Subject: Patrol robot for outdoor substations

Hello,

We maintain switchyards for several grid operators, and our people still walk them to read gauges, check switches and look for hot joints. We need a wheeled inspection robot that patrols alone, carries a zoom camera and a thermal imager on a pan-tilt head, and finds its way with a laser scanner. We expect to take 100 a year. It should be a mid-priced working tool. You have a general sheet-metal, welding and machining shop, with regional suppliers for castings, mouldings, extrusions, pressings, printed parts, rubber and coatings.

It must pass an 850 mm gate, stay under 1.1 m in length and height with the cameras at any angle, and turn round in a 1.2 m aisle. Our tail lifts allow 120 kg. It needs at least 1 m/s, 90 mm of ground clearance, and power for 15 degree ramps. It must run five hours on a charge at an average of 300 W, in rain (IP55) and from -20 to 50 C.

The cameras must look all round without unwinding, and from 25 degrees below level to straight up. They must come back to a stored view within 0.2 degrees, and still move with 1 kg of ice on them.

Our docks are already built. Two sprung contacts, each 20 mm square, stand 329 and 269 mm above the ground on the dock's centre line and give 43.8 V at 10 A. They stand 80 mm out from the dock, with a flat insulating stop 100 mm wide and 30 high between them. Allow for arriving 40 mm off to either side and 10 mm high or low. The robot's own contacts must be dead away from the dock.

Anyone beside it must be able to stop it, within half a metre from full speed. It must also stop when it touches something. A stopped or flat robot must be free to push. One technician should be able to change the battery in the yard without taking the covers off.

Regards

The designer's answer:

**What the yard asks of it**

My first allowance is 90 kg. Adding up the pieces gives about 104 kg, so I size on 104 kg, or 1,020 N. Three cases govern:
- Turning on the spot on dry concrete.
- Climbing 15 degrees.
- A 0.6 g stop with about 12 kg of cameras and head up high.

**Turning in a 1.2 m aisle**

1. **Four fixed wheels, steered by speed difference.** With the same 390 mm wheelbase, a steered axle at 40 degrees of lock turns about a point 390/tan 40 = 465 mm from the centre line. Its outer front tyre then sweeps a circle of about 1.9 m. Skid steering turns within about 1.03 m, set by the bumper corners. The price is scrubbed tyres and torque.

2. **40 N m at each wheel.**
   - Turning, at a friction of 0.8: 0.8 x 1,020 x 0.195 / 0.324 / 4 x 0.165 = 20 N m.
   - Ramp: 1,020 x sin 15 / 4 x 0.165 = 11 N m.
   - Together these are 31 N m, against 40 rated and 80 peak. A wheel that carries half the weight slips at 67 N m.
   - A 400 W servo gives 1.27 N m. Through 40:1 at 90 % it needs 1.11 N m for 40. At 3,000 rpm the robot does 1.3 m/s.

3. **Motors stand upright on right-angle gearboxes.** In line, two opposite drives would need at least 2 x (80 housing + 60 gearbox + 128 motor) = 536 mm. The chassis has 506 mm inside.

4. **The wheel has its own bearings.** Two 6205 bearings, 27 mm apart, sit in one bore of a 6061 housing. With half the weight on one wheel and full side slip, the outer bearing sees (510 x 77.5 + 408 x 165) / 27 = 4.0 kN, under its static rating of about 7.8 kN. The 42CrMo4 axle sees about 130 MPa of bending at the hub keyway.

5. **No suspension.** The 13 inch pneumatic tyres take the stones. On twisted ground a wheel can go light and brake less. Stops must be tried there too, and the speed lowered if they run past half a metre.

**Holding the cameras still up high**

6. **Head at the rear, scanner at the front, battery between them.** A head in the middle would stand over the hatch, and the battery could not lift out. The cost is that when the cameras look forward, the scanner and its tower cut the inner side of the view from about 8 degrees off axis.

7. **A welded tub of 4 mm 5052 sheet.** A bolted frame with panels would have to be sealed along every panel. A laser-cut ledge sizes the tub's top as it is welded, so the shell fits.

8. **The rear cross member is a closed box.** The column is an 80 x 80 x 3 tube, and a 0.6 g stop puts only about 1 MPa in it. Twist of the member below is what moves the picture. As an open channel its torsion constant is about 4,600 mm4. A 3 mm plate between the flanges raises that to about 440,000 mm4, and two ribs carry the column's load into the box. I expect a first mode near 33 Hz, to be tested.

**Aiming without a brake**

9. **A worm on each axis, 75:1 with its belt.** A spur or planetary drive would need a brake to hold the cameras when power is cut. This worm's lead angle is 4.1 degrees, so it holds while friction stays above about 0.07. Vibration could make it creep, which the output encoder would show.
   - Load: 1 kg of ice on a window gives 9.81 x 0.138 m = 1.4 N m. The cameras and their sleds, 1 kg some 70 mm ahead of the axis, add 0.7. The housings' front ends, some 0.3 kg heavier than their rear ends, add 0.3. That is about 2.4 N m, against 6 rated.
   - Motor: at 45 % efficiency, 6 / (75 x 0.45) = 0.18 N m, from a size 17 stepper with 0.45 N m of holding torque.
   - Mesh: each worm bracket swings about a dowel until the backlash is 0.03 mm, or 0.06 degrees at 30 mm radius.

10. **Hollow shafts carry the cables.** A slip ring in the pan shaft makes the turn endless. The camera leads then hang in a loop and enter the tilt shaft at its middle. A blind-mate plug joins head and column as the head is set down.

11. **Tilt runs from -30 to +90 degrees.** A pin meets a rubber buffer 3 degrees beyond each end.

**Five hours, in heat and rain**

12. **A 38.4 V, 50 Ah lithium iron phosphate battery.** It holds 1,920 Wh, and five hours at 300 W take 1,500. It is 220 x 270 mm and lifts through a 236 x 326 mm opening under a hatch with four thumb screws.

13. **Filtered air blows onto the battery first.** 60 m3/h carries about 18 W/K. With 110 W of motor heat and sun ahead of it, the battery stands 6 K over the air: 56 C on a 50 C day, against a limit of 60. At the dock I expect 52 C, against 55 for charging. Below 5 C the charger warms it first.

**Stopping, pushing and docking**

14. **One relay drops everything that moves.** Any of the four stop buttons, one on each corner and all in series, cuts the drivers' torque, the contactor and the brake supply. Springs then close the brakes, whose 0.8 to 0.95 N m make 32 to 38 N m a wheel through 40:1. The bumper strips block only the direction that presses them, so the robot can back off. A key under the hatch frees the brakes for pushing. A flat robot first takes a lead in its charging socket.

15. **Copper plates, 158 x 52 mm, on an acetal block.** They lie 41 mm behind the bumper's nose, within the 80 mm that the dock's contacts stand out. A plunger between them meets the dock's stop and so closes the charging relay.

**Making 100 a year**

- Chassis, trays, straps, mast, sleds: 5052 sheet, laser cut and bent. This needs no tools, and every bend must be within reach of the brake.
- Shell: ASA, vacuum formed with 3 degrees of draft. Injection tools would not pay at this volume.
- Turret: rotationally moulded polyethylene, a hollow shape in one piece, with rounded edges.
- Head body: sand cast A356 round one core, then milled where it seats.
- Camera tubes: sawn 6063 extrusion with the screw bosses in the section.
- Head covers, rear caps, front plates, hatch, worm brackets: milled 6061.
- Axles, hubs, shafts, worms: turned. The worms are induction hardened.
- Gaskets: laser-cut foam, squeezed by about a third against solid stops.
- Bought: servos, gearboxes, drivers, battery, scanner, cameras, slip ring, encoders, worm wheels, tyres and rims, relays, fan.

**Order of assembly and service**

1. Weld the tub, rout the axle seats, powder coat.
2. Fit bumpers, charging block, handles, buttons, sensors and fan.
3. Build each drive on the bench, lower it into the middle bay, slide it out through its side plate and screw it from outside. Fit drivers and wheels.
4. Fit battery, column, mast, electronics and looms. Mark the leads whose plugs share a pin count.
5. Join scanner and turret to the shell, lower it and screw it down. Run three jack screws from the mast to the scanner bracket, then close the loudspeaker port.
6. Build the head, set the tilt mesh from outside, and set the head on its spacers. Tighten the base bolts to 8 kN.
7. Fit the cameras, plug them in at the open backs and close the rear caps. Fit the wiper arm and close the hatch.

For service, the hatch gives the battery, fuses and brake key. The head lifts off after four bolts.

**Check against the brief**

- Gate 850 mm: met, 758 mm over the tyres, before any switching edges beside them.
- Length 1.1 m: met, 944 mm, and about 965 mm with a visor's corner swung past the rear bumper at the worst tilt.
- Height 1.1 m: met, 845 mm level and 945 mm at the worst tilt.
- Turning in 1.2 m: met, about 1.03 m.
- 120 kg: met at about 104 kg, to be weighed.
- Clearance 90 mm: met, 111 mm to the rubber drain lips, less tyre sag.
- 1 m/s and 15 degrees: met, 1.3 m/s, or 1 m/s downhill, and 31 of 40 N m.
- Stop by hand in 0.5 m: there is a button on each corner, as with the rear pair alone the front end would lie almost 0.9 m from the nearest. With the weakest brakes, at 0.42 g, a stop takes 1.3² / (2 x 9.81 x 0.42) = 0.21 m plus reaction; to be tested.
- Stop on touch: missed. The switching bumpers cover only the middle 400 mm of each end; tyres, sides, scanner and shell have none. Switching edges must cover these too, all but the scanner's window, and outside the tyres the gate leaves them (850 - 758) / 2 = 46 mm a side; at full width the bumpers' corners must be cut back, or they sweep 2 x √(472² + 379²) = 1,210 mm.
- Pushing when stopped or flat: the key frees the brakes, but a flat robot stays locked until someone brings a live lead. That is open: it needs a reserve supply for the brakes' 28 W, or your word that a lead will do. The effort of turning the motors through 40:1 is to be tested.
- Five hours: met with a new, warm battery, 78 % used. At -20 C and with age it holds less, and I haven't shown that 1,500 Wh remain. The battery maker must give both figures; if they fall short, it takes a larger battery.
- -20 to 50 C: to be tested; the battery has only 3 to 4 K in hand.
- IP55: to be tested.
- Views: met in travel, with endless pan and -30 to +90 degrees. Straight ahead, scanner and tower hide part of each camera's inner side, and from about 16 degrees down the turret blocks the middle of the view, so the 25 degrees are missed there. The cameras must stand about 590 x (tan 25 - tan 16) = 106 mm higher for the middle ray, and 24 / cos 25 = 26 mm more for the whole lens, which makes 1,077 mm at the worst tilt and costs stiffness. Some 6 to 30 degrees to either side, scanner and tower still hide the low view from one camera, so the robot itself must turn for it.
- 0.2 degrees: 0.06 backlash plus 0.02 encoder step; to be tested. The encoder's own accuracy and the robot's heading when it parks come on top, and are still to be worked out.
- Ice: met, about 2.4 of 6 N m.
- Dock: met sideways, with 69 mm; contacts dead when away. In height there are 11 mm, where the plates are notched for the plunger, but the block is placed for tyres without sag. More than 1 mm of sag misses the 10 mm, so it must be measured and the block raised by as much.
- Battery change: it passes the hatch with 8 mm free at each end, once four strap screws are out. Whether one technician may lift its 18.2 kg from 380 mm inside the tyres' outer faces isn't shown; that lift must be assessed, and a small hoist provided if it is too much.
- Mid price: not costed.

There are two more weak spots. By estimate the centre of mass lies about 0.34 m up, so a stop begins to lift the trailing wheels at about 195 / 340 = 0.57 g, or 195 / 355 = 0.55 g once 12 kg of cameras and head stand 132 mm higher, and locked wheels on dry ground can brake harder than that. Stops must be tested for tipping, above all downhill. The brakes therefore give at most 0.5 x 1,020 x 0.165 / 2 / 40 x 0.9 = 0.95 N m, as the leading pair does nearly all the braking and gearbox losses add to it; 1.3 N m would make 0.5 x 1.3 / 0.95 = 0.68 g. The drivers hold powered stops to the same 0.5 g. The weakest brakes, of 0.8 N m, still make 0.5 x 0.8 / 0.95 = 0.42 g. Down a 15 degree ramp a stop from 1.3 m/s would then take 1.3² / (2 x 9.81 x (0.42 - sin 15)) = 0.53 m. So wherever the inertial unit shows a downhill slope, the computer keeps the robot to 1 m/s, from which a stop takes 0.32 m and leaves 0.18 s for relay and brakes to act. The model that follows doesn't have the switching edges, the finger gap and the camera height yet; all three hold up its release. And at steep upward tilts the rear caps pass the corners of the pan base by about 1 mm. That is a pinch point, so the head board backs an axis off when its encoder lags. Part of the cameras' added height must lie above the pan base, so that the caps clear it and its bolts by 25 mm, enough for a finger.

design.py (build123d, millimetres) builds the pieces and their assembly, and ends with product, the parts list, where each made piece names the folder of its shop programs. Its other words: bodies: what moves as one, the first standing still; joins: how the copies of a body hold; joints: a tree, each at 0 in the pose drawn; couples: gears, screws, belts and cables; rolls: how it runs on the floor; cables: drawn only; order: each copy with the way it comes from, and how far; show: about six seconds of the product at work; along: threaded on before the wire is fixed; yearly: how many are made in a year; spec: the ratings, loads, sizes and flows of such a product; drives: what moves each axis; tools: tool points with their payload. Part 1 of 5:

FILE: design.py
"""Wheeled substation inspection robot: skid-steer base, pan-tilt head with zoom camera and thermal imager, laser scanner.

It patrols toward -x (front, scanner) and backs into its dock with +x (rear, charging plates). Left is -y.
"""
import functools
import math

from build123d import *


UP, DOWN, REAR, FRONT, RIGHT, LEFT = (0, 0, 1), (0, 0, -1), (1, 0, 0), (-1, 0, 0), (0, 1, 0), (0, -1, 0)
SIDES, CUT = (-1, 1), Mode.SUBTRACT


def polar(r, angle):
    return r * math.cos(math.radians(angle)), r * math.sin(math.radians(angle))


def ring(r, angles, z=0):
    return [(*polar(r, a), z) for a in angles]


def grid(xs, ys, zs):
    return [(x, y, z) for x in xs for y in ys for z in zs]


def both(half, middle=0):
    return middle - half, middle + half


def shifted(points, way, by):
    return [tuple(Vector(p) + Vector(way) * by) for p in points]


# ---------------------------------------------------------------- threads and keys
PITCH = {2.5: 0.45, 3: 0.5, 4: 0.7, 5: 0.8, 6: 1, 8: 1.25}
CORE = {2.5: 2.05, 3: 2.5, 4: 3.3, 5: 4.2, 6: 5, 8: 6.8}
CLEAR = {2.5: 2.9, 3: 3.4, 4: 4.5, 5: 5.5, 6: 6.6, 8: 9}
COUNTERBORE = {3: 6.5, 4: 8, 5: 9.5, 6: 11, 8: 14}
COUNTERSINK = 2.24  # head diameter over thread diameter, ISO 10642
DRILL_POINT = 140
KEYWAY = {5: (3, 2.3), 6: (3.5, 2.8)}  # DIN 6885: depth in the shaft and in the hub
CLINCH = {5: (6.4, 8.7, 2), 6: (8.75, 11, 4)}  # clinch nuts: hole, body, height
DOWEL_HOLE, DOWEL_SLIP = 3.97, 4.05  # 4 mm dowel, pressed and sliding
TIGHT, SLIP = 0.005, 0.01  # on a shaft's radius: k5 under a bearing, g6 under what slides on
SEALS, SEAL_T = {4: (4.5, 7), 5: (5.7, 9), 6: (6.7, 10), 8: (8.7, 16)}, 1  # bonded seals under screws that pass a wall: bore, diameter
LEAD_IN, PANEL_SEAL = 0.5, (4, 1, 0.8)  # rubber washer under a bezel: width over the thread, free and fitted thickness
EDGE_BREAK = 0.4  # on the cut edges of chassis and hatch that a hand meets
# Gaskets are soft closed-cell EPDM foam, 25 kPa when squeezed by a third
GASKET_T, GASKET_GAP = 1.5, 1  # free and fitted, between machined faces
FOAM_T, FOAM_GAP = 3, 2  # on formed and moulded faces
THICK_FOAM_T = 6  # fitted 4, where the tolerances of several pieces add up

# ---------------------------------------------------------------- chassis
HALF_L, HALF_W, FACET = 410, 257, 57  # the front mirrors the rear
FLOOR_Z, KICK, SEAM_Z = 123, 25, 382
WALL, BEND_R = 4, 5
IN_W, IN_L, FLOOR_TOP = HALF_W - WALL, HALF_L - WALL, FLOOR_Z + WALL
SIDE_END, KICK_X = 330, 346
KICK_ANGLE = math.degrees(math.atan2(KICK, FACET))
# A laser-cut ledge sizes the top of the weldment to 0.5 mm, and sets the lip 4.7 mm clear of the shell's skirt:
# at each end a small shell takes 2.1 mm of that, and frost 1.1 mm
LEDGE_W, LIP_INSET, LIP_T, LIP_Z = 9, 8, 3, (SEAM_Z, 412)
SEAL_H, SEAL_BACK, SEAL_REACH = 11, 0.6, 5.5  # V-strip on the lip, above the screws; it stands out 10 when free
SHELL_SCREW_Z = 395
SIDE_SCREW_X, END_SCREW_Y = 212, 129
AXLE_X, AXLE_Z = 195, 165
MEMBER_X, MEMBER_W, MEMBER_H, MEMBER_Z = 241, 174, 24, 372  # cross members
# A plate closes the rear one into a box, with two ribs under the column: 590 N/mm at the camera head, which nods at 33 Hz, and by 0.02 degrees in a 0.6 g stop
BOX_T, BOX_DRAIN, RIB_Y, RIB_CORNER = 3, 10, 26, 6
RIB_TAB_X, RIB_TAB_W, RIB_TAB_PLAY = 45, 30, 0.3  # the ribs' tabs are welded in slots of the plate
SHELF_L, SHELF_H, SHELF_D, SHELF_Z = 270, 100, 22, 265  # driver shelves
DRIVER_X, DRIVER_EAR = 66, 55
DRIVER_SCREWS = grid([x + e for x in both(DRIVER_X) for e in both(DRIVER_EAR)], [0], [-SHELF_D])


def half_outline(inset):
    """The rear half of the plan, from the left side round to the right."""
    a, b, c = HALF_L - inset, HALF_W - inset, FACET - inset * (2 - math.sqrt(2))
    return [(SIDE_END, -b), (a - c, -b), (a, c - b), (a, b - c), (a - c, b), (SIDE_END, b)]


FLOOR_RISE = (IN_L - KICK_X) * KICK / FACET
FLOOR_LINE = [(-IN_L, FLOOR_Z + FLOOR_RISE), (-KICK_X, FLOOR_Z), (KICK_X, FLOOR_Z), (IN_L, FLOOR_Z + FLOOR_RISE)]
MEMBER_LINE = [(MEMBER_W / 2, -MEMBER_H), (MEMBER_W / 2, 0), (-MEMBER_W / 2, 0), (-MEMBER_W / 2, -MEMBER_H)]
SHELF_LINE = [(-SHELF_H / 2, 0), (-SHELF_H / 2, -SHELF_D), (SHELF_H / 2, -SHELF_D), (SHELF_H / 2, 0)]
SIDE_LIP_SCREWS = grid(both(SIDE_SCREW_X), [SHELL_SCREW_Z - AXLE_Z], [0])
END_LIP_SCREWS = grid([HALF_L - LIP_INSET], both(END_SCREW_Y), [SHELL_SCREW_Z])
FLOOR_DRAINS, FLOOR_DRAIN_HOLE = grid(both(325), [130], [FLOOR_TOP]), 12

# ---------------------------------------------------------------- fittings in the end walls
STOP_Z, PANEL_HOLE = 347, 22.3  # IEC 60947 panel hole
HANDLE_Z, HANDLE_PITCH = 240, 94
SONAR_Y, SONAR_Z, SONAR_HOLE = 163, 351, 18.3
SWITCH_Y, SWITCH_Z = 128, 300
SOCKET_Z = 300  # socket for charging by hand, in the front wall behind the line of its bumper
# A filter fan in the front wall blows 60 m3/h (18 W/K) under the cross member and straight onto the battery. Half of it then rises, passes computer and radio
# and leaves by vents high in the shell; the rest passes the rear drives and the member that cools the converter, and leaves through the floor.
# In air of 50 C the battery stands in 52 C at the dock, and in 56 C on patrol with the front motors' 30 W and 80 W of sun ahead of it
FAN_Z, FAN_CUT, FAN_DEPTH, OUTLET_X, OUTLET_CUT = 298, 125, 70, 280, 92
VENT_RIM, VENT_T, VENT_FOOT = 12, 4, 8
FAN_SCREWS, OUTLET_SCREWS = (grid(both((cut + VENT_RIM) / 2), both((cut + VENT_RIM) / 2), [0]) for cut in (FAN_CUT, OUTLET_CUT))
SHELL_VENT_Y, SHELL_VENT_Z, SHELL_VENT_HOLE, SHELL_VENT_RIM, SHELL_VENT_DEPTH = range(-160, 161, 64), 441, 45, 6, 14  # in the front of the shell
BUMPER_Z, BUMPER_L = 195, 400
BUMPER_SCREWS, BUMPER_LEAD, BUMPER_HOLE = grid([0], (-150, -50, 50, 150), [0]), (0, 100, 0), 10
CHARGE_Z, BLOCK_W, BLOCK_H, BLOCK_T, BLOCK_R = 299, 188, 146, 15, 8
BLOCK_EDGE, BLOCK_SINK, DOCK_PIN_D = 1.5, 4, 8
BLOCK_WINDOW, BLOCK_SLEEVE, CONTACT_SLEEVE, CONTACT_SEAT = (146, 90), 6, 8, (12, 1.2)  # seat for an O-ring 8 x 1.5
PLATE_W, PLATE_H, PLATE_T, PLATE_OFFSET, PLATE_NOTCH = 158, 52, 5, 30, 14
PLATE_SCREWS = grid(both(59), [0], [PLATE_T])
BLOCK_SCREWS = grid(both(87), both(45), [BLOCK_T])
BLOCK_STUDS = grid([x for x, _, _ in PLATE_SCREWS], both(PLATE_OFFSET), [BLOCK_T])

# ---------------------------------------------------------------- battery and electrics
HATCH_X = -22
BATTERY_L, BATTERY_W, BATTERY_H = 220, 270, 200
THIN, PAD, PAD_X = 2, (50, 244, 4), 75
TRAY_T, TRAY_PLAY, TRAY_UPRIGHT, TRAY_WINDOW = 2.5, 1, 22, (80, 180)
TRAY_LIP, TRAY_STOP = (250, 11, 20), (84, 30, 50)  # width, and how far out and up each flares: they catch the battery wherever the hatch lets it down
TRAY_SCREWS = grid(both(25), both(112), [0])
BATTERY_Z = TRAY_T + PAD[2]
STRAP_X, STRAP_W, STRAP_T, STRAP_R, STRAP_FOOT, STRAP_END = 70, 40, 3, 4, 154, 161
STRAP_PAD, STRAP_PAD_Y, STRAP_GAP = (36, 20, 8), 117, 6.2  # solid rubber beside the straps' legs, 900 N in all
STRAP_H, STRAP_HALF = BATTERY_Z + BATTERY_H + STRAP_GAP, BATTERY_W / 2 + 2.5
STRAP_LINE = [(-STRAP_END, 0), (-STRAP_HALF, 0), (-STRAP_HALF, STRAP_H), (STRAP_HALF, STRAP_H), (STRAP_HALF, 0), (STRAP_END, 0)]
STRAP_SCREWS = grid(both(STRAP_X), both(STRAP_FOOT), [0])
FLOOR_NUTS = shifted(STRAP_SCREWS + TRAY_SCREWS, (HATCH_X, 0, FLOOR_TOP), 1)


def trough(room, out, up):
    """The outside of the tray in section, for a battery of this size."""
    half = room / 2 + TRAY_PLAY + TRAY_T
    side = [(half, 0), (half, TRAY_UPRIGHT), (half + out, TRAY_UPRIGHT + up)]
    return [(-x, z) for x, z in reversed(side)] + side


TRAY_LINES = trough(BATTERY_L, *TRAY_LIP[1:]), trough(BATTERY_W, *TRAY_STOP[1:])
BOARD_Y, COMPUTER_Y = 160, 154  # on the rear and the front cross member
# The rail leans toward the hatch, so that fuses, contactor and brake release are seen and reached through it
RAIL_L, RAIL_LEAN, RAIL_BRACKET_Y, RAIL_BRACKET_W, RAIL_BRACKET_LEGS, RAIL_ALONG = 250, 45, 113, 24, (30, 38), 18
RAIL_KNEE = (MEMBER_X - MEMBER_W / 2 - WALL, -30, MEMBER_Z + 8)
RAIL_BRACKET_LINE = [polar(RAIL_BRACKET_LEGS[1], RAIL_LEAN), (0, 0), (0, -RAIL_BRACKET_LEGS[0])]
RAIL_SEAT = Plane.XY.rotated((0, -RAIL_LEAN, 0)).location * Pos(RAIL_ALONG, 0)
RAIL_SCREWS = grid([0], both(RAIL_BRACKET_Y), [0])
CONVERTER, CONVERTER_AT, CONVERTER_EARS = (100, 80, 39), (0, -196, 0), grid(both(56), both(30), [0])
CONVERTER_SOCKETS = grid((-30, 0, 30), [CONVERTER[1] / 2], [20])
BAY_WINDOW = (90, 110)  # lightens the computer's tray and the cross member under it
BOARD_L, BOARD_W, BOARD_T, STANDOFF_H = 110, 140, 1.6, 8
BOARD_HOLES = grid(both(BOARD_L / 2 - 5), both(BOARD_W / 2 - 5), [0])
DECK_L, DECK_W, MOUNT_H = 152, 166, 10
MOUNTS, COMPUTER_SCREWS = grid(both(66), both(72), [0]), grid(both(40), both(70), [0])
NETWORK_AT, RADIO_AT, IMU_AT = (-14, -205, 0), (-14, -125, 0), (64, -120, 0)
BOX_EARS, IMU_EARS = grid(both(52), [0], [0]), grid([0], both(24), [0])
EAR_T, SOCKET = 3, 10
DRIVER_SOCKETS = grid(range(-42, 43, 14), [38], [14])
COMPUTER_SOCKETS, BOX_SOCKETS = grid(both(56), (-45, -15, 15, 45), [22]), grid(both(46), (-26, -13, 13, 26), [16])
MODULES = {"Bumper relay": (-102, 28), "Distribution block": (-65, 45), "Fuse block": (-19, 45), "Drive contactor": (27, 45), "Brake release": (59, 18),
           "Safety relay": (91, 45)}  # place along the rail, width
TERMINAL_X, TERMINAL_PITCH, TERMINAL_Z = 45, 7, 24
POWER_PLUGS = {
    **{name: (-43, 14 * k - 49) for k, name in enumerate(("radio", "network", "speaker", "scanner", "front left sonar", "front right sonar", "computer", "bus"))},
    **{name: (43, 14 * k - 7) for k, name in enumerate(("safety", "dock", "rear left sonar", "rear right sonar", "fan"))},
    **{f"brake {k + 1}": (9 * k - 34, 62) for k in range(4)}, "release": (6, 62), "precharge": (22, 62), "safe": (34, 62),
    "lamp": (-30, -62), "head": (-14, -62), "supply": (8, -62), "battery": (43, -48), "plates": (43, -28)}
PLUG_H = 7

# ---------------------------------------------------------------- column and mast
FOOT, FOOT_T, FOOT_PORT = (160, 130), 6, 40
FOOT_SCREWS = grid(both(71), both(54), [0])
COLUMN, COLUMN_WALL, COLUMN_R, COLUMN_PORT, COLUMN_PORT_Z = 80, 3, 4, 24, 35
CAP_PLATE, CAP_T, CAP_Z, CAP_PORT = 130, 12, 589.9, 30  # the shell's pedestal lies on the cap
COLUMN_Z = MEMBER_Z + FOOT_T
COLUMN_H = CAP_Z - COLUMN_Z
MAST_X, MAST_W, MAST_D, MAST_TOP = -215, 90, 34, 778
MAST_NECK = (20, 468)  # its flanges taper to this depth at this height, below the deck
MAST_LINE = [(MAST_D, MAST_W / 2), (0, MAST_W / 2), (0, -MAST_W / 2), (MAST_D, -MAST_W / 2)]
# The scanner's four screws draw its bracket against the inside of the tower's wall; their sleeves set the gasket outside to 4 mm
SCANNER_BACK, SCANNER_THREAD, SCANNER_SLEEVE_D, SCANNER_SLEEVE_HOLE = -232, 8, 10, 10.5
SCANNER_BRACKET, SCANNER_BRACKET_Z, SCANNER_GASKET_W = (78, 158, 6), 695, 7
SCANNER_SCREWS, SCANNER_PLUG, SCANNER_PLUG_HOLE = grid([0], both(22), both(29, 721)), (0, 0, 640), 30
SCANNER_SOCKET = (18, 12)  # diameter, length: it ends within the bracket, and is plugged through the loudspeaker's port
# Three hollow jack screws in the mast are run up to the bracket wherever the shell has put it, 4 mm either way along x and 2.5 mm across; a screw through each holds it there
JACKS, JACK_D, JACK_PITCH, JACK_L, JACK_KEY, MAST_WASHER = [*grid([0], both(20), [677]), (0, 0, 762)], 16, 1, 13, 10, (5.3, 15, 2)

# ---------------------------------------------------------------- wheel drive: z runs outward from the inside of the side plate
WHEEL_R, WHEEL_W, DISC_T = 165, 71, 2
WHEEL_TURNS = (-5, -83, 20, 50)
RIM_R, BEAD_R, RIM_HALF = 89, 76.2, 50  # 6 inch rim
TYRE_BEAD_R = 74.6  # stretched onto the rim
RIM_BOLTS, VALVE_R, VALVE_ANGLE = ring(45, (30, 150, 270)), 62, 97
TREAD_COUNT = 44
HUB_SCREWS = ring(15, range(45, 360, 90))
HUB_CAP_D, HUB_CAP_T, HUB_CAP_R, HUB_CAP_SINK = 54, 9, 3, 5
# What follows lies behind the wheel
BOSS_D, SEAT_D, JOURNAL_D, STUB_D, NOSE_D = 64, 52, 25, 16, 20  # bearing 6205, lip seal 25 x 52 x 7
TIGHT_R, SLIP_R = JOURNAL_D / 2 + TIGHT, JOURNAL_D / 2 - SLIP
BOSS_END, FLANGE_T, BARREL_END, FLANGE_D, BARREL_D, FLANGE_FLAT = 40, 10, -80, 112, 80, 36
AXLE_BEARINGS, AXLE_RING, AXLE_SEAL = (-14, 13), 28.1, 32
AXLE_GROOVE = (AXLE_RING - 0.05, AXLE_RING + 2.1, 55)  # DIN 472, 52 x 2
BOSS_GROOVE = (1.5, 3.5, 61.6)  # O-ring 61 x 1.5, which stands at 64.6
SEAT_MOUTH, SEAT_LEAD = 65.2, 30  # lead-in for it on the inside of the side plate: diameter, degrees
WAIST = (-64, -18, 58)  # from, to, diameter
HOUSING_SCREWS = ring(46, range(-30, 211, 48))
MOTOR_SCREWS, MOTOR_PILOT = ring(35, range(45, 360, 90)), 50  # 60 mm servo flange, on motor and gearbox
INPUT_SCREW = (-12, 0, -8)  # locks the motor's shaft in the gearbox
GEARBOX_THREAD, HUB_THREAD, AXLE_THREAD = 11, 11, 18
GEARBOX_FLANGE, MOTOR_AXIS, MOTOR_FACE, MOTOR_L, GEAR_RATIO = 8, -96, 52, 128, 40
HUB_Z, HUB_L, AXLE_START, AXLE_END = 42, 27, -44, 72
COUPLING_Z, COUPLING_D, COUPLING_L, COUPLING_SCREW_Z = -75, 32, 59, 45
AXLE_KEYS = ((5, 25, STUB_D, -29.5), (6, 22, NOSE_D, 55.5))  # width, length, shaft, middle
HOUSING_PROFILE = [
    (MOTOR_PILOT / 2 + 0.5, BARREL_END), (BARREL_D / 2 - 0.5, BARREL_END), (BARREL_D / 2, BARREL_END + 0.5), (BARREL_D / 2, -FLANGE_T),
    (FLANGE_D / 2, -FLANGE_T), (FLANGE_D / 2, 0), (BOSS_D / 2 - 0.04, 0), (BOSS_D / 2 - 0.04, BOSS_END - 1), (BOSS_D / 2 - 1.04, BOSS_END),
    (SEAT_D / 2 + 0.7, BOSS_END), (SEAT_D / 2, BOSS_END - 0.7), (SEAT_D / 2, AXLE_BEARINGS[0]), (23, AXLE_BEARINGS[0]),
    (23, BARREL_END + 5), (MOTOR_PILOT / 2, BARREL_END + 5), (MOTOR_PILOT / 2, BARREL_END + 0.5)]
AXLE_PROFILE = [
    (0, AXLE_START), (STUB_D / 2 - 0.82, AXLE_START), (STUB_D / 2 - 0.02, AXLE_START + 0.8), (STUB_D / 2 - 0.02, -15),
    (JOURNAL_D / 2 - 0.5, -15), (TIGHT_R, -14.5), (TIGHT_R, AXLE_BEARINGS[0] + 15), (15.5, AXLE_BEARINGS[0] + 15), (15.5, AXLE_BEARINGS[1]),
    (TIGHT_R, AXLE_BEARINGS[1]), (TIGHT_R, HUB_Z - 1), (JOURNAL_D / 2 - 0.4, HUB_Z), (NOSE_D / 2 - 0.02, HUB_Z),
    (NOSE_D / 2 - 0.02, AXLE_END - 0.8), (NOSE_D / 2 - 0.82, AXLE_END), (0, AXLE_END)]
HUB_PROFILE = [(NOSE_D / 2 + 0.5, 0), (21, 0), (22, 1), (22, HUB_L - 8), (31.5, HUB_L - 8), (32, HUB_L - 7.5), (32, HUB_L - 0.5), (31.5, HUB_L),
               (NOSE_D / 2, HUB_L), (NOSE_D / 2, 0.5)]


def sleeve(bore, d, length, edge=0.4):
    """The half section of a plain bush with all four edges broken."""
    a, b = bore / 2, d / 2
    return [(a + edge, 0), (b - edge, 0), (b, edge), (b, length - edge), (b - edge, length), (a + edge, length), (a, length - edge), (a, edge)]


COUPLING_PROFILE = sleeve(STUB_D, COUPLING_D, COUPLING_L, 0.5)

# ---------------------------------------------------------------- shell, hatch and turret
SHELL_T, SHELL_DRAFT, SHELL_CORNER, SHELL_EDGE = 3.1, 3, 14, 10
DECK_Z, DECK_FALL_X, DECK_FALL_R, SEAM_GAP, TRIM = 484, 120, 750, 1, 10
SHELL_PROUD = 1.4  # the drafted skirt's edge stands out over the chassis
# Each shell screw clamps a spacer sleeve to the lip, pushed in from outside once the shell is down; the skirt slides on it in a grommet.
# A shell at the top of its tolerance takes sleeves 2 mm longer
SHELL_SPACER, SHELL_HOLE, GROMMET_RIM = (5.3, 7, 10), 10, 1.2
PAN_X, PEDESTAL_Z = MEMBER_X, CAP_Z + CAP_T + SHELL_T
PEDESTAL_X, PEDESTAL_HALF, PEDESTAL_LEAN = (162, 321), 73, (7, 15, 8)  # lean of its front, rear and sides
PEDESTAL_CORNER, PEDESTAL_EDGE, PEDESTAL_ROOT, PEDESTAL_PORT = 18, 6, 8, 60
LAMP_AT, LAMP_D, LAMP_SEAT = (200, -160, 487), 52, 58
MICROPHONE_Z, MICROPHONE_ALONG, MICROPHONE_HOLE = 449, 18, 10.3
HATCH_L, HATCH_W, HATCH_T, HATCH_H, HATCH_R, HATCH_EDGE = 276, 380, 4.5, 18, 16, 6
HATCH_CROWN, COAMING_H, COAMING_R, HATCH_GAP, HATCH_GASKET_T = (264, 320), 5, 6, 2.5, 4
HATCH_Z = DECK_Z + COAMING_H + HATCH_GAP
HATCH_WALL, HATCH_SKIN, HATCH_OPENING, OPENING_R, TAPE_T = 7, 2.5, (236, 326), 12, 0.8
HATCH_BAYS, HATCH_RIB = 5, 2.5  # ribs across the lid's underside part its skin into bays
HATCH_BAY_PITCH = (HATCH_CROWN[1] - 2 * HATCH_WALL + HATCH_RIB) / HATCH_BAYS
HATCH_BAY_AT = [(0, (k - (HATCH_BAYS - 1) / 2) * HATCH_BAY_PITCH, 0) for k in range(HATCH_BAYS)]
FRAME, FRAME_T, FRAME_R, FRAME_H, FRAME_NOTCH = (280, 388), 3, 4, 22, 11  # its four flanges keep the coaming straight under the gasket
FRAME_LINES = [[(size / 2, -FRAME_H), (size / 2, 0), (-size / 2, 0), (-size / 2, -FRAME_H)] for size in FRAME]
FRAME_Z, CLINCH_SHANK = DECK_Z + COAMING_H - SHELL_T - TAPE_T, 0.9
SHOULDER = HATCH_Z + HATCH_T + SEAL_T - (FRAME_Z - FRAME_T + CLINCH_SHANK)  # the thumb screws seat on the frame's nuts
HATCH_SCREWS, HATCH_HOLE, KNOB_AT, KNOB_THREAD = grid(both(85), both(177), [0]), 7, (8, -136, HATCH_H), 12
KNOB_PROFILE = [(0, 0), (6, 0), (12, 23), (12, 24), (11.4, 24.6), (0, 24.6)]
TURRET_Z, TURRET_T, TURRET_EDGE, TURRET_ROOT = DECK_Z + FOAM_GAP, 3, 6, 3
TURRET_FOOT = 4.5  # a rotational moulding has no sharp foot
PLINTH_Z, PLINTH_LEAN, PLINTH_CORNER, PLINTH_PLAN = 520, 12, 30, [(-130, 166), (-226, 193), (-352, 193), (-398, 130)]
STEP_Z, STEP_NOSE, STEP_HALF, STEP_CORNER, STEP_EDGE, STEP_LEAN = 595, -384, 155, 52, 34, 6
TOWER_X, TOWER_HALF, TOWER_Z, TOWER_EDGE = (-228, -178), 86, 789, 8
TURRET_PORT_AT, TURRET_PORT = (-262, 0), (142, 200)  # way for the mast and cables
TURRET_SCREWS = [(x, side * y, TURRET_Z) for x, y in ((-197, 140), (-240, 172), (-335, 170), (-377, 70)) for side in SIDES]  # close inside its gasket
INSERT_D, INSERT_HEAD, INSERT_THREAD = 6, 9, 12  # closed rivet nuts, set from outside
ANTENNA_PORT, TURRET_GASKET_W = 24, 8
ANTENNAS, ANTENNA_HOLE = grid([-276], both(166), [PLINTH_Z]), 12.3
SPEAKER_Z, SPEAKER_W, SPEAKER_H, SPEAKER_T = 720, 162, 130, 7
TOWER_PORT, PLUG_PORT = (100, 104), 25  # for the loudspeaker and the scanner's plug
TOWER_INSIDE = TOWER_X[0] + TURRET_T
SPEAKER_SCREWS = grid([TOWER_X[1]], both(73), both(57, SPEAKER_Z))
SCANNER_R, SCANNER_Z, SCANNER_H = 77, 598, 185
SCANNER_X = SCANNER_BACK - SCANNER_R
SCANNER_COVER_SCREWS = grid([SCANNER_BACK - 22], [SCANNER_R], (651, 731))
SCANNER_SEAM, SCANNER_SIDE_HOLES = both(0.5, SCANNER_BACK - 35), grid(both(14, SCANNER_BACK - 27), [SCANNER_R], [606])
SCANNER_RECESS, SCANNER_RECESS_DEPTH, SCANNER_TOP_HOLES = (both(11, -247), both(9, 769)), 0.8, grid(both(6.5, -247), [SCANNER_R], [766])

# ---------------------------------------------------------------- head: x and y from the pan axis, z from the ground
BASE_Z, BASE_SQUARE, BASE_CORNER, BASE_FLANGE, BASE_EDGE, DRUM_D, DRUM_TOP = 607, 138, 21, 12, 3, 130, 652
BASE_SCREWS, SCALLOP_R, FLUTE_R = grid(both(54), both(54), [0]), 16, 68
SPACER_D, SPACER_H, SPIGOT_D, SPIGOT_SINK, SPIGOT_RISE = 14, BASE_Z - CAP_Z - CAP_T, 11, 2, 4  # the spacers locate the head on the column
SPIGOT_TIGHT, SPIGOT_SLIP = SPIGOT_D / 2 + 0.02, SPIGOT_D / 2 - 0.05
SPACER_PROFILE = [
    (4.25, -SPIGOT_SINK + 0.2), (SPIGOT_TIGHT - 0.3, -SPIGOT_SINK + 0.2), (SPIGOT_TIGHT, -SPIGOT_SINK + 0.5), (SPIGOT_TIGHT, 0), (SPACER_D / 2, 0), (SPACER_D / 2, SPACER_H),
    (SPIGOT_SLIP, SPACER_H), (SPIGOT_SLIP, SPACER_H + SPIGOT_RISE - 1.5), (SPIGOT_SLIP - 0.6, SPACER_H + SPIGOT_RISE), (4.25, SPACER_H + SPIGOT_RISE)]
CONNECTOR_D, CONNECTOR_L, CONNECTOR_EAR_T, CONNECTOR_THREAD = 20, (16, 24), 2, 7  # mates as the head is set down; lengths of plug and socket
PLUG_SCREWS, SOCKET_SCREWS = grid(both(20), [0], [0]), grid([0], both(21), [0])
BODY_Z, TILT_Z, BODY_R, BODY_HALF, BODY_CORNER, BODY_WALL, BODY_FLOOR = 655, 770, 74, 60, 14, 7, 8
COVER_T, COVER_EDGE = 17, 12
PANEL_Z, PANEL_W, PANEL_H, PANEL_R, PANEL_RISE = 720, 96, 100, 16, 2
HEAD_BOARD_SCREWS = grid(both(46), [688 - TILT_Z], [0])
TYPE_PLATE, TYPE_PLATE_T, TYPE_PLATE_Y = (50, 30, 2), 0.5, 695 - TILT_Z
# What follows lies inside the head
MOUNT_Z, MOUNT_W = BODY_Z + BODY_FLOOR, 92  # machined pad on the floor
PAN_WEB, PAN_SEAL_Z, PAN_RECESS_Z, DRAIN_D = 618, 636, 644, 3
DRAIN_AT = (0, DRUM_D / 2, PAN_RECESS_Z + DRAIN_D / 2 - 0.5)  # lets rain out of the recess over the seal
PAN_BORES = ((94, PAN_RECESS_Z), (75, PAN_SEAL_Z - 0.5), (64, PAN_WEB), (JOURNAL_D, BASE_Z))  # lip seal 60 x 75 x 8
# Two bearings 6005, back to back. Their outer rings turn, and are pressed into the hub (N6); their inner rings slide onto the shaft (g5).
# The locknut clamps wheel, encoder ring, inner rings and inner spacer solid; a shim, picked on the measured pair, sets the preload to 150 N
PAN_BEARINGS, PAN_SEAT_D, PAN_RING, PAN_JOURNAL_R = (630, 649), 46.98, 628.2, (JOURNAL_D - SLIP) / 2
PAN_SPAN, SHAFT_SHIM = PAN_BEARINGS[1] - PAN_BEARINGS[0] - 12, (JOURNAL_D + 0.05, 28, 0.25)
LEAD_ROOM, RING_PLUG = (17, 670), (11, 14, 5)  # for the slack of the slip ring's lead: diameter, top; its plug, which passes the bore: diameter, length, depth in its socket
PAN_GROOVE = (PAN_RING - 0.05, PAN_RING + 1.8, 49.5)  # DIN 472, 47 x 1.75
PAN_PILOT_D, PAN_HUB_FLANGE, PAN_TOP, PAN_BORE = 66, 5, 700, 12.6
PAN_SHAFT_SINK, PAN_FLANGE_T, SLIP_RING_THREAD = 5.5, 6, 6
PAN_THREAD = (690, PAN_TOP, 1.5)  # M25 x 1.5 for a KMK5 locknut
PAN_SHAFT_SCREWS, PAN_HUB_SCREWS = ring(19.5, range(45, 360, 90)), ring(39.5, (20, 160, 235, 305))
SLIP_RING_SCREWS = ring(9, (90, 210, 330), PAN_TOP)
PAN_SHAFT_PROFILE = [
    (PAN_BORE / 2, PAN_WEB - 5), (12, PAN_WEB - 5), (12.48, PAN_WEB - 4.5), (12.48, PAN_WEB), (26, PAN_WEB), (26, PAN_WEB + PAN_FLANGE_T), (15.5, PAN_WEB + PAN_FLANGE_T),
    (15.5, PAN_BEARINGS[0]), (PAN_JOURNAL_R, PAN_BEARINGS[0]), (PAN_JOURNAL_R, PAN_BEARINGS[1] + 12), (SLIP_R, PAN_BEARINGS[1] + 13), (SLIP_R, PAN_TOP - 1),
    (JOURNAL_D / 2 - 1, PAN_TOP), (PAN_BORE / 2, PAN_TOP)]
PAN_HUB_PROFILE = [
    (PAN_SEAT_D / 2 + 0.5, 626), (29.5, 626), (30, 627.5), (30, BODY_Z - PAN_HUB_FLANGE), (45, BODY_Z - PAN_HUB_FLANGE), (45, BODY_Z),
    (PAN_PILOT_D / 2 - 0.02, BODY_Z), (PAN_PILOT_D / 2 - 0.02, MOUNT_Z - 0.6), (PAN_PILOT_D / 2 - 0.62, MOUNT_Z), (20.5, MOUNT_Z),
    (20.5, PAN_BEARINGS[1] + 12), (PAN_SEAT_D / 2, PAN_BEARINGS[1] + 12), (PAN_SEAT_D / 2, 626.5)]
BEARING_SPACER_PROFILE, INNER_SPACER_PROFILE = sleeve(41, 46.8, PAN_SPAN), sleeve(JOURNAL_D + 0.2, 31, PAN_SPAN - SHAFT_SHIM[2], 0.3)
COVER_SCREWS = [*grid(both(57), [-52], [0]), *ring(57, (50, 130))]
COVER_DOWELS = [(-60, -44, 0), (60, -42, 0)]
LUG_R, LUG_ROOT, COVER_POCKET, COVER_SINK, BRACKET_SINK, BOARD_SINK, SHAFT_HOLE = 7, 2, 11, 6, 8.5, 5, 32
COVER_THREAD, DOWEL_DEPTHS, ENCODER_THREAD = 11, (8, 7), 7  # dowels: in the body, in the cover
COVER_GROOVE = (3.5, 2, 1.1)  # from the edge, width, depth
TILT_SEAT, TILT_SEAL = (36.98, 9), (35, 6)  # bearing 6805, lip seal 25 x 35 x 5: diameter, depth
CLIP_AT, CLIP_REACH = (BODY_R - BODY_WALL, 0, 757), 17  # holds the loop of the cameras' cables
STOP_R, STOP_GROOVE, STOP_PIN, STOP_PIN_HOLE = 27, (12, 11), (10, 24), 9.97  # groove: width, depth; pin: diameter, length
TILT_RANGE, STOP_MARGIN, BUFFER_ANGLE, BUFFER_T = (-30, 90), 3, 19, 10
HEAD_BOARD_L, HEAD_BOARD_W, HEAD_BOARD_Y = 102, 48, -80
HEAD_PLUGS = {"tilt motor": (36, 19), "pan motor": (18, 19), "supply": (1, 19), "tilt encoder": (-15, 19), "wiper": (-32, 19),
              "pan encoder": (31, -19), "light sensor": (-27, -19), "fill lamp": (-36, -19)}

# worm drive, alike for pan and tilt: z from its mounting face along the wheel's axis, the worm along x
# The hardened worm runs in synthetic gear grease on a throated bronze wheel: 160 MPa on the flanks at 6 N m, 210 MPa at 10 N m
MODULE, TEETH, WORM_D = 1, 60, 14  # axial module
BACKLASH = 0.03  # 0.06 degrees, set with a mesh screw once the wheel runs in both its bearings; the bracket's two screws are tightened after that
WORM_LEAD, GEAR_D = math.pi * MODULE, TEETH * MODULE
WORM_Y, WORM_Z, WORM_HALF, WORM_RUN_OUT = (GEAR_D + WORM_D) / 2, 17, 9, 3
GEAR_Z, GEAR_FACE, GEAR_L = 12, 10, 16
GEAR_KEY = (6, 14, JOURNAL_D)
GEAR_TIP, GEAR_HUB = GEAR_D / 2 + 1.5 * MODULE, 20
GEAR_PROFILE = [(JOURNAL_D / 2 + 0.5, 0), (GEAR_TIP, 0), (GEAR_TIP, GEAR_FACE), (GEAR_HUB, GEAR_FACE), (GEAR_HUB, GEAR_L - 0.5),
                (GEAR_HUB - 0.5, GEAR_L), (JOURNAL_D / 2, GEAR_L), (JOURNAL_D / 2, 0.5)]
GEAR_SET_SCREW = (GEAR_HUB, 0, (GEAR_FACE + GEAR_L) / 2)  # bears on the key
CHEEK_IN, CHEEK_OUT, BRACKET_HALF, BRACKET_BASE, CHEEK_TOPS = 20, (-28, 26), 12, 8, (42, 33)
SHIM_T = 0.3  # picked at assembly to take out the worm's end play
WORM_SEAT, WORM_SEAT_DEPTH, WORM_END, WORM_CLEAR, WORM_FLAT = 19.03, CHEEK_OUT[1] + CHEEK_IN + 6 + SHIM_T, 44, 16, 2.5  # bearing 698, set in retaining compound
WORM_ROOT, WORM_JOURNAL, FLANK, PLATE_THREAD, FORK_THREAD = WORM_D - 2.5 * MODULE, 4 + TIGHT / 2, 20, 7, 8
WORM_PROFILE = [
    (0, -CHEEK_IN - 6), (3.6, -CHEEK_IN - 6), (WORM_JOURNAL, -CHEEK_IN - 5.6), (WORM_JOURNAL, -CHEEK_IN), (5.25, -CHEEK_IN), (5.25, -WORM_HALF - WORM_RUN_OUT),
    (WORM_D / 2 + MODULE, -WORM_HALF), (WORM_D / 2 + MODULE, WORM_HALF), (5.25, WORM_HALF + WORM_RUN_OUT), (5.25, CHEEK_IN), (WORM_JOURNAL, CHEEK_IN), (WORM_JOURNAL, CHEEK_IN + 7),
    (3.6, CHEEK_IN + 7.4), (2.99, CHEEK_IN + 7.4), (2.99, WORM_END - 0.4), (2.6, WORM_END), (0, WORM_END)]
BRACKET_SCREWS = grid(both(13), [WORM_Y], [0])
BRACKET_DOWELS = PIVOT_DOWEL, MESH_DOWEL = [(-22, WORM_Y - 4, 0), (0, WORM_Y + 3, 0)]  # the bracket swings about one; its mesh screw bears on the other
BRACKET_DOWEL_DEPTH, NOTCH_DEPTH, MESH_TRAVEL = 7, 5.5, 0.5
MESH_SCREW = (MESH_DOWEL[0], WORM_Y + BRACKET_HALF, 3)
# The tilt drive is set from outside, on the closed head: its mesh screw passes the body's wall and bears on the foot of the bracket's low cheek
TILT_MESH, TILT_MESH_L = (-WORM_Y - BRACKET_HALF, BRACKET_BASE + 1 - BODY_HALF, TILT_Z - (CHEEK_IN + CHEEK_OUT[1]) / 2), 25
TILT_MESH_HOLE = (-BODY_R - 1, *TILT_MESH[1:])
PLATE_FIXINGS = grid([CHEEK_OUT[1]], both(8, WORM_Y), (4.5, 28.8))
FORK_SCREWS = grid([-24], both(6, WORM_Y), [CHEEK_TOPS[0]])
BELT_SPAN, MOTOR_PLATE_T, STEPPER, STEPPER_L, PULLEY_X = 44, 3, 42, 40, 30
STEPPER_SCREWS, STEPPER_THREAD = grid(both(15.5), both(15.5), [0]), 4.5  # NEMA 17
PULLEY_TEETH = (20, 16)  # GT2, on the worm and on the motor
ENCODER_SCREWS = grid(both(28.5), [0], [0])

# tilt shaft and cameras: x along the lens, z from the tilt axis
LENS_Y, TUBE_W, TUBE_H, TUBE_L, TUBE_WALL, TUBE_PAD, TUBE_R = 136, 90, 148, 250, 3, 6, 5
END_W, END_H, END_R, FACE_T, REAR_CAP_T, REAR_CAP_HOLLOW, REAR_CAP_EDGE = 92, 150, 6, 11, 16, 12, 3
VISOR_L, VISOR_T, VISOR_LOW, VISOR_R, VISOR_CORNER = 21, 2.5, 4, 8, 4.5
PORT_R, PORT_THREAD, FACE_THREAD = 4.5, 11, 7.5
PORTS = [*grid(both(38.5), (-67.5, 0, 67.5), [0]), (0, 67.5, 0)]
LENS_Z, WINDOW_D, LAMP_Z, LAMP_WINDOW, WIPER_Z, LIGHT_SENSOR_D = -18, 54, 44, (40, 19), -59, 10
WIPER_PARK, WIPER_SWEEP, BLADE = 35, 110, (12, 64)
# What follows lies inside the cameras
FACE_X = TUBE_L / 2 + GASKET_GAP
TILT_HUB_Y, TILT_HUB_D, TILT_END, TILT_BORE, TILT_PORT = 78, 70, 95, 14, 13.5
TILT_HUB_SINK, TUBE_SEAT, TUBE_PORT = 6, (27.4, 2), 16  # seat for an O-ring 25 x 1.5
TUBE_BORE = (JOURNAL_D + 0.2, TILT_END - LENS_Y + TUBE_W / 2)  # the shaft's end butts on its floor
PORT_SPACER_D, TILT_PLAY = 5, 0.05  # the shaft's shim is picked at assembly
DOG_D, DOG_L, DOG_SCREW_L, DOG_HOLE = 4, 3, 25, (4.2, 2.5)  # ISO 4028 M6; its hole in the shaft: diameter, depth
TUBE_DOWEL, TUBE_DOWEL_DEPTH = (28, 0, 0), 3.5
TILT_HUB_T = LENS_Y - TUBE_W / 2 - TILT_HUB_Y
TILT_HUB_SCREWS, TILT_HUB_KEY = ring(26, (45, 135, 225, 315)), (6, 12, JOURNAL_D)
TILT_SHOULDERS = (-BODY_HALF + GEAR_Z + GEAR_L, BODY_HALF + TILT_SEAT[1] - 7 - SHAFT_SHIM[2] - TILT_PLAY)
TILT_SHAFT_PROFILE = [
    (TILT_BORE / 2 + 1, -TILT_END), (12, -TILT_END), (SLIP_R, -TILT_END + 1.5), (SLIP_R, TILT_SHOULDERS[0]), (14, TILT_SHOULDERS[0]),
    (14, TILT_SHOULDERS[1]), (SLIP_R, TILT_SHOULDERS[1]), (SLIP_R, TILT_END - 1.5), (12, TILT_END), (TILT_BORE / 2 + 1, TILT_END),
    (TILT_BORE / 2, TILT_END - 1), (TILT_BORE / 2, -TILT_END + 1)]
TILT_HUB_PROFILE = sleeve(JOURNAL_D, TILT_HUB_D, TILT_HUB_T, 0.5)
WINDOW_SEAT, WINDOW_LIP, WINDOW_GAP, WINDOW_T = 62, 2, 1.2, 5.5
RETAINER_T, RETAINER_D, RETAINER_BORE = 3, 65, 52
# 15 W on each retainer keep the front plate, which its gasket parts from the tube (0.5 W/K), 30 K over the air, and the middle of the glass 22 K
HEATER_D, HEATER_T = 64, 1
# The leads through the shaft end in flat plugs of 1.25 mm pitch, 11 mm across corners at most, which pass its bush and bore one after the other.
# They meet the pigtails of camera, heater, wiper, lamp and light sensor in a strip of sockets just inside each housing's open back
LEAD_PLUGS, LEAD_PITCH, LEAD_PLUG = {"camera": (7, -14), "wiper": (6, 1), "light": (2, 14)}, 1.25, (3.2, 5, 3)  # ways, place; thickness, length, depth in the socket
SOCKET_STRIP, SOCKET_STRIP_X, PLUG_GRIP = (46, 12, 12), 22 - TUBE_L / 2, 0.04
RETAINER_SCREWS = [(x, y + LENS_Z, 0) for x, y, _ in ring(35.5, range(45, 360, 90))]
SLED_Z, SLED_W, SLED_L, SLED_TOP, SLED_T, SLED_BEND_R = 17, 60, 89, 62, 4, 5
SLED_LINE = [(-SLED_L, SLED_Z), (0, SLED_Z), (0, SLED_TOP)]
SLED_SCREWS, CAMERA_SCREWS = grid(both(25), (31, 57), [0]), grid((-81, -31), both(18), [SLED_Z + SLED_T])
SLED_HOLES, SLED_CUTOUT = [(0, y, z) for y, z, _ in SLED_SCREWS], ((-82, -36), both(12))
LAMP_LAP, LAMP_LIP, LAMP_GLASS_T = 2.5, 1.5, 3
WIPER_SCREWS = grid(both(13), [WIPER_Z], [0])
BUSH_D, BUSH_Z, SPINDLE_D, SPINDLE_END, SPINDLE_FLATS, ARM_T, ARM_W, ARM_BEND_R = 12, 5, 8, 33, 5, 0.6, 10, 2.5
BUSH_SEAT, BUSH_GRIP, ARM_PRELOAD = (15, BUSH_Z + 1.5), 0.08, 3  # the arm is bent so many degrees further than it sits
BUSH_L, BUSH_LAND, POST_D = SPINDLE_END - 2 - BUSH_Z, FACE_T - BUSH_Z + 0.5, BUSH_D - 0.2  # the bush stands out as the post under the arm
BUSH_PROFILE = [(SPINDLE_D / 2 + 0.3, 0), (7.4, 0), (7.4, 1.5), ((BUSH_D + BUSH_GRIP) / 2, 1.5), ((BUSH_D + BUSH_GRIP) / 2, BUSH_LAND), (POST_D / 2, BUSH_LAND + 1),
                (POST_D / 2, BUSH_L - 0.8), (POST_D / 2 - 0.8, BUSH_L), (SPINDLE_D / 2, BUSH_L), (SPINDLE_D / 2, 0.3)]
# At power-up the wiper homes, at reduced current, against the ends of a recess in which a pin of its spindle swings
COLLAR_D, HOME_PIN, HOME_PIN_HOLE, HOME_PIN_Z, HOME_RECESS, HOME_MARGIN = 11, (2, 8), (1.98, 3.5), 2.7, (11.5, 4.2, 1.6), 2  # recess: radius, depth, corner
SPINDLE_R = (SPINDLE_D - BUSH_GRIP - 0.06) / 2  # runs in the bush as the press has closed it
SPINDLE_GROOVE, SPINDLE_SLOT, SPINDLE_THREAD = (9, 10.4, 6.4), (2.1, 3.5), 7  # O-ring 6 x 1
SPINDLE_PROFILE = [(0, 0.5), (COLLAR_D / 2, 0.5), (COLLAR_D / 2, BUSH_Z - 0.1), (SPINDLE_R, BUSH_Z - 0.1), (SPINDLE_R, SPINDLE_END + ARM_T - 0.3),
                   (SPINDLE_D / 2 - 0.3, SPINDLE_END + ARM_T - 0.1), (0, SPINDLE_END + ARM_T - 0.1)]
BLADE_H = 8
BLADE_SCREWS = grid((36, 43), [0], [FACE_T + BLADE_H])
ARM_LINE = [(-7, SPINDLE_END), (14, SPINDLE_END), (31, FACE_T + BLADE_H), (48, FACE_T + BLADE_H)]


# ================================================================ sketches and features
def seats(points, way, lift=0):
    """A place on each point whose z points the given way."""
    return [Plane(p, z_dir=way).location for p in shifted(points, way, lift)]


def outline(points, radius=0, plane=Plane.XY):
    with BuildSketch(plane) as sketch:
        Polygon(*points, align=None)
        if radius:
            fillet(sketch.vertices(), radius)
    return sketch.sketch


def rectangle(w, h, r=0, at=(0, 0, 0)):
    with BuildSketch(Plane.XY.offset(at[2])) as sketch, Locations(at[:2]):
        RectangleRounded(w, h, r) if r else Rectangle(w, h)
    return sketch.sketch


def half_section(profile):
    """(radius, z) points as a face to revolve about z."""
    return outline(profile, plane=Plane.XZ)


def strip(line, t, r, plane=Plane.XY):
    """The section of a bent sheet: t thick to the left of the line, with inside radius r."""
    points = [Vector(p) for p in line]
    ways = [(b - a).normalized() for a, b in zip(points, points[1:])]
    lefts = [Vector(-w.Y, w.X) for w in ways]
    mitres = [(a + b) / (1 + a.dot(b)) for a, b in zip(lefts[:1] + lefts, lefts + lefts[-1:])]
    others = [p + m * t for p, m in zip(points, mitres)]
    with BuildSketch(plane) as sketch:
        Polygon(*points, *reversed(others), align=None)
        for p, q, a, b in zip(points[1:], others[1:], ways, ways[1:]):
            outside, inside = (p, q) if a.cross(b).Z > 0 else (q, p)
            fillet(sketch.vertices().sort_by_distance(outside)[0], r + t)
            fillet(sketch.vertices().sort_by_distance(inside)[0], r)
    return sketch.sketch


def block(xs, ys, zs, r=0, mode=Mode.ADD):
    extrude(rectangle(xs[1] - xs[0], ys[1] - ys[0], r, (sum(xs) / 2, sum(ys) / 2, zs[0])), zs[1] - zs[0], mode=mode)


def bosses(points, way, d, height, mode=Mode.ADD):
    add([place * Solid.make_cylinder(d / 2, height) for place in seats(points, way)], mode=mode)


def disc(d, z0, z1, mode=Mode.ADD):
    bosses([(0, 0, z0)], UP, d, z1 - z0, mode)


def holes(points, way, d, depth):
    """Plain holes into a face that looks the given way."""
    bosses(shifted(points, way, -depth), way, d, depth, CUT)


def turned_holes(points, way, profile):
    tool = Solid.revolve(half_section(profile).face(), 360, Axis.Z)
    add([place * tool for place in seats(points, way)], mode=CUT)


def bores(points, way, d, depth):
    """Seats with a lead-in."""
    r = d / 2
    turned_holes(points, way, [(0, 0), (r + LEAD_IN, 0), (r, -LEAD_IN), (r, -depth), (0, -depth)])


def drill_point(d):
    return d / 2 / math.tan(math.radians(DRILL_POINT / 2))


def blind_threads(points, way, m, depth):
    """Tapped to depth, drilled three pitches deeper."""
    r, floor = CORE[m] / 2, -depth - 3 * PITCH[m]
    turned_holes(points, way, [(0, 0), (m / 2, 0), (m / 2, -depth), (r, -depth), (r, floor), (0, floor - drill_point(CORE[m]))])


def counterbores(points, way, m, sink, depth):
    holes(points, way, COUNTERBORE[m], sink)
    holes(points, way, CLEAR[m], depth)


def countersinks(points, way, m, depth):
    head, r = COUNTERSINK * m / 2, CLEAR[m] / 2
    turned_holes(points, way, [(0, 0), (head, 0), (r, r - head), (r, -depth), (0, -depth)])


def groove(z0, z1, d, face_d):
    revolve(half_section([(d / 2, z0), (face_d / 2, z0), (face_d / 2, z1), (d / 2, z1)]), Axis.Z, mode=CUT)

def key_seat(w, length, shaft_d, z):
    """Where a key lies on the +x side of a shaft: its underside, with its length along z."""
    return Plane((shaft_d / 2 - KEYWAY[w][0], 0, z), x_dir=UP, z_dir=REAR)


def key_outline(w, length, plane=Plane.XY):
    with BuildSketch(plane) as sketch:
        SlotOverall(length, w)
    return sketch.sketch


def key_slot(w, length, shaft_d, z):
    extrude(key_outline(w, length, key_seat(w, length, shaft_d, z)), w, mode=CUT)


def keyway(w, bore, length):
    block((0, bore / 2 + KEYWAY[w][1]), both(w / 2), (0, length), mode=CUT)


def hexagon(across, z0, z1, mode=Mode.ADD):
    extrude(outline([polar(across / math.sqrt(3), a) for a in range(0, 360, 60)], plane=Plane.XY.offset(z0)), z1 - z0, mode=mode)


def edges_at(shape, z):
    return [e for e in shape.edges() if abs(e.bounding_box().min.Z - z) + abs(e.bounding_box().max.Z - z) < 0.01]


def turned(profile):
    with BuildPart() as part:
        revolve(half_section(profile), Axis.Z)
    return part.part


# ================================================================ standard parts
CAP_HEAD = {2.5: (4.5, 2), 3: (5.5, 2.5), 4: (7, 3), 5: (8.5, 4), 6: (10, 5), 8: (13, 6)}  # diameter, key
BUTTON_HEAD = {3: (5.7, 1.65, 2), 4: (7.6, 2.2, 2.5), 5: (9.5, 2.75, 3), 6: (10.5, 3.3, 4)}  # diameter, height, key
HEX = {4: (7, 3.2), 5: (8, 4.7), 6: (10, 5.2), 8: (13, 6.8)}  # across flats, height of the nut
BEARINGS = {6205: (25, 52, 15), 6005: (25, 47, 12), 6805: (25, 37, 7), 698: (8, 19, 6)}


@functools.cache
def make_cap_screw(m, length):
    head, key = CAP_HEAD[m]
    with BuildPart() as part:
        revolve(half_section([(0, -length), (m / 2, -length), (m / 2, 0), (head / 2, 0), (head / 2, 0.9 * m), (head / 2 - 0.1 * m, m), (0, m)]), Axis.Z)
        hexagon(key, 0.45 * m, m, CUT)
    return part.part


@functools.cache
def make_button_screw(m, length):
    head, high, key = BUTTON_HEAD[m]
    with BuildPart() as part:
        revolve(half_section([(0, -length), (m / 2, -length), (m / 2, 0), (head / 2, 0), (head / 2, 0.15 * high), (0.42 * head, 0.5 * high), (0.22 * head, high), (0, high)]), Axis.Z)
        hexagon(key, 0.35 * high, high, CUT)
    return part.part


@functools.cache
def make_countersunk_screw(m, length):
    head = COUNTERSINK * m / 2
    with BuildPart() as part:
        revolve(half_section([(0, -length), (m / 2, -length), (m / 2, m / 2 - head), (head, 0), (0, 0)]), Axis.Z)
        hexagon(0.6 * m, -0.44 * m, 0, CUT)
    return part.part


@functools.cache
def make_set_screw(m, length):
    with BuildPart() as part:
        revolve(half_section([(0, -length), (0.38 * m, -length), (m / 2, 0.12 * m - length), (m / 2, 0), (0, 0)]), Axis.Z)
        hexagon(m / 2, -0.6 * m, 0, CUT)
    return part.part


def make_dog_screw(m):
    with BuildPart() as part:
        disc(m, DOG_L - DOG_SCREW_L, 0)
        disc(DOG_D, -DOG_SCREW_L, 0)
        hexagon(m / 2, -0.6 * m, 0, CUT)
    return part.part


@functools.cache
def make_bolt(m, length):
    with BuildPart() as part:
        disc(m, -length, 0)
        hexagon(HEX[m][0], 0, 0.66 * m)
    return part.part


@functools.cache
def make_nut(m, across=0, high=0):
    with BuildPart() as part:
        hexagon(across or HEX[m][0], 0, high or HEX[m][1])
        disc(m, 0, high or HEX[m][1], CUT)
    return part.part


def make_washer(bore, d, t):
    return turned([(bore / 2, 0), (d / 2, 0), (d / 2, t), (bore / 2, t)])


def make_bonded_seal(m):
    return make_washer(*SEALS[m], SEAL_T)


def make_lock_nut(m, high):
    """ISO 7040: the nylon collar stands on the hexagon."""
    across, hexagon_high = HEX[m]
    with BuildPart() as part:
        hexagon(across, 0, hexagon_high)
        disc(0.88 * across, hexagon_high, high)
        disc(m, 0, high, CUT)
    return part.part


def make_panel_seal(thread):
    wide, free, fitted = PANEL_SEAL
    low, high = both(free / 2, fitted / 2)
    return turned([(thread / 2, low), ((thread + wide) / 2, low), ((thread + wide) / 2, high), (thread / 2, high)])


def bezel(thread, d):
    """The underside of a panel fitting's bezel, with its recess for the rubber washer."""
    recess = (thread + PANEL_SEAL[0]) / 2 + 0.1
    return [(thread / 2, PANEL_SEAL[2]), (recess, PANEL_SEAL[2]), (recess, 0), (d / 2, 0)]


def make_grommet(hole, bore, wall):
    a, b = bore / 2, hole / 2
    return turned([(a, -wall - 1.5), (b + 0.5, -wall - 1.5), (b + 1, -wall), (b, -wall), (b, 0), (b + 2, 0), (b + 2, 1.5), (a, 1.5)])


def make_cable_bush():
    a, b = TILT_PORT / 2 - 0.9, TILT_PORT / 2 - 0.05
    return turned([(a, -6), (b - 0.4, -6), (b, -5), (b, 0), (b + 1, 0), (b + 1, 1), (a + 0.6, 1), (a, 0.4)])


def make_clinch_nut(m):
    hole, body, high = CLINCH[m]
    return turned([(m / 2, -CLINCH_SHANK), (hole / 2, -CLINCH_SHANK), (hole / 2, 0), (body / 2, 0), (body / 2, high), (m / 2, high)])


def make_dowel(d, length):
    return turned([(0, 0), (0.4 * d, 0), (d / 2, 0.1 * d), (d / 2, length - 0.1 * d), (0.4 * d, length), (0, length)])


def make_bearing_ring(number, inner):
    bore, d, width = BEARINGS[number]
    race = bore + 0.32 * (d - bore)
    return make_washer(bore, race, width) if inner else make_washer(race + 0.6, d, width)


def make_lip_seal(bore, d, width):
    a, b = bore / 2, d / 2
    return turned([(a, 0.25 * width), (a + 1.2, 0.25 * width), (a + 1.8, width - 1.5), (b - 1.5, width - 1.5), (b - 1.5, 0), (b, 0), (b, width), (a + 0.8, width), (a, 0.5 * width)])


def make_o_ring(bore, cord):
    with BuildPart() as part:
        Torus((bore + cord) / 2, cord / 2)
    return part.part


def make_retaining_ring(bore, groove_d, t):
    """DIN 472, as it sits in its groove."""
    with BuildPart() as part:
        add(make_washer(bore - 6, groove_d, t))
        block((0, groove_d), both(4), (0, t), mode=CUT)
    return part.part


def make_key(w, length):
    with BuildPart() as part:
        extrude(key_outline(w, length), w)
    return part.part


# ================================================================ chassis
def facet(side, inset=0, z=0):
    """The plane of a rear corner facet: z looks outward, y up."""
    out = Vector(1, side, 0).normalized()
    return Plane(Vector(HALF_L - FACET / 2, side * (HALF_W - FACET / 2), z) - out * inset, x_dir=(-side, 1, 0), z_dir=out)


def make_side_plate():
    with BuildPart() as part:
        with BuildSketch(), Locations((0, (FLOOR_Z + SEAM_Z) / 2 - AXLE_Z)):
            Rectangle(2 * SIDE_END, SEAM_Z - FLOOR_Z)
        extrude(amount=WALL)
        chamfer(part.edges().filter_by(Axis.X).group_by(Axis.Z)[-1], EDGE_BREAK)
        lead_in = (SEAT_MOUTH - BOSS_D) / 2 / math.tan(math.radians(SEAT_LEAD))
        turned_holes(grid(both(AXLE_X), [0], [0]), DOWN, [(0, 0), (SEAT_MOUTH / 2, 0), (BOSS_D / 2, -lead_in), (BOSS_D / 2, -WALL), (0, -WALL)])
        holes([(x + axle, y, WALL) for axle in both(AXLE_X) for x, y, _ in HOUSING_SCREWS], UP, CLEAR[6], WALL)
    return part.part


def end_wall_blank():
    """Two facets whose lower edges climb to the end face."""
    flat = FACET / math.sqrt(2) - (BEND_R + WALL) * math.tan(math.radians(22.5))
    with BuildPart() as part:
        extrude(strip(half_outline(0), WALL, BEND_R, Plane.XY.offset(FLOOR_Z)), SEAM_Z - FLOOR_Z)
        for side in SIDES:
            slope = [(side * flat, FLOOR_Z), (-side * flat, FLOOR_Z + KICK), (-side * FACET, FLOOR_Z + KICK), (-side * FACET, FLOOR_Z)]
            extrude(outline(slope, plane=facet(side)), -FACET / 2, mode=CUT)
        block((IN_L - 1, HALF_L), both(HALF_W - FACET), (FLOOR_Z, FLOOR_Z + KICK), mode=CUT)
    return part.part
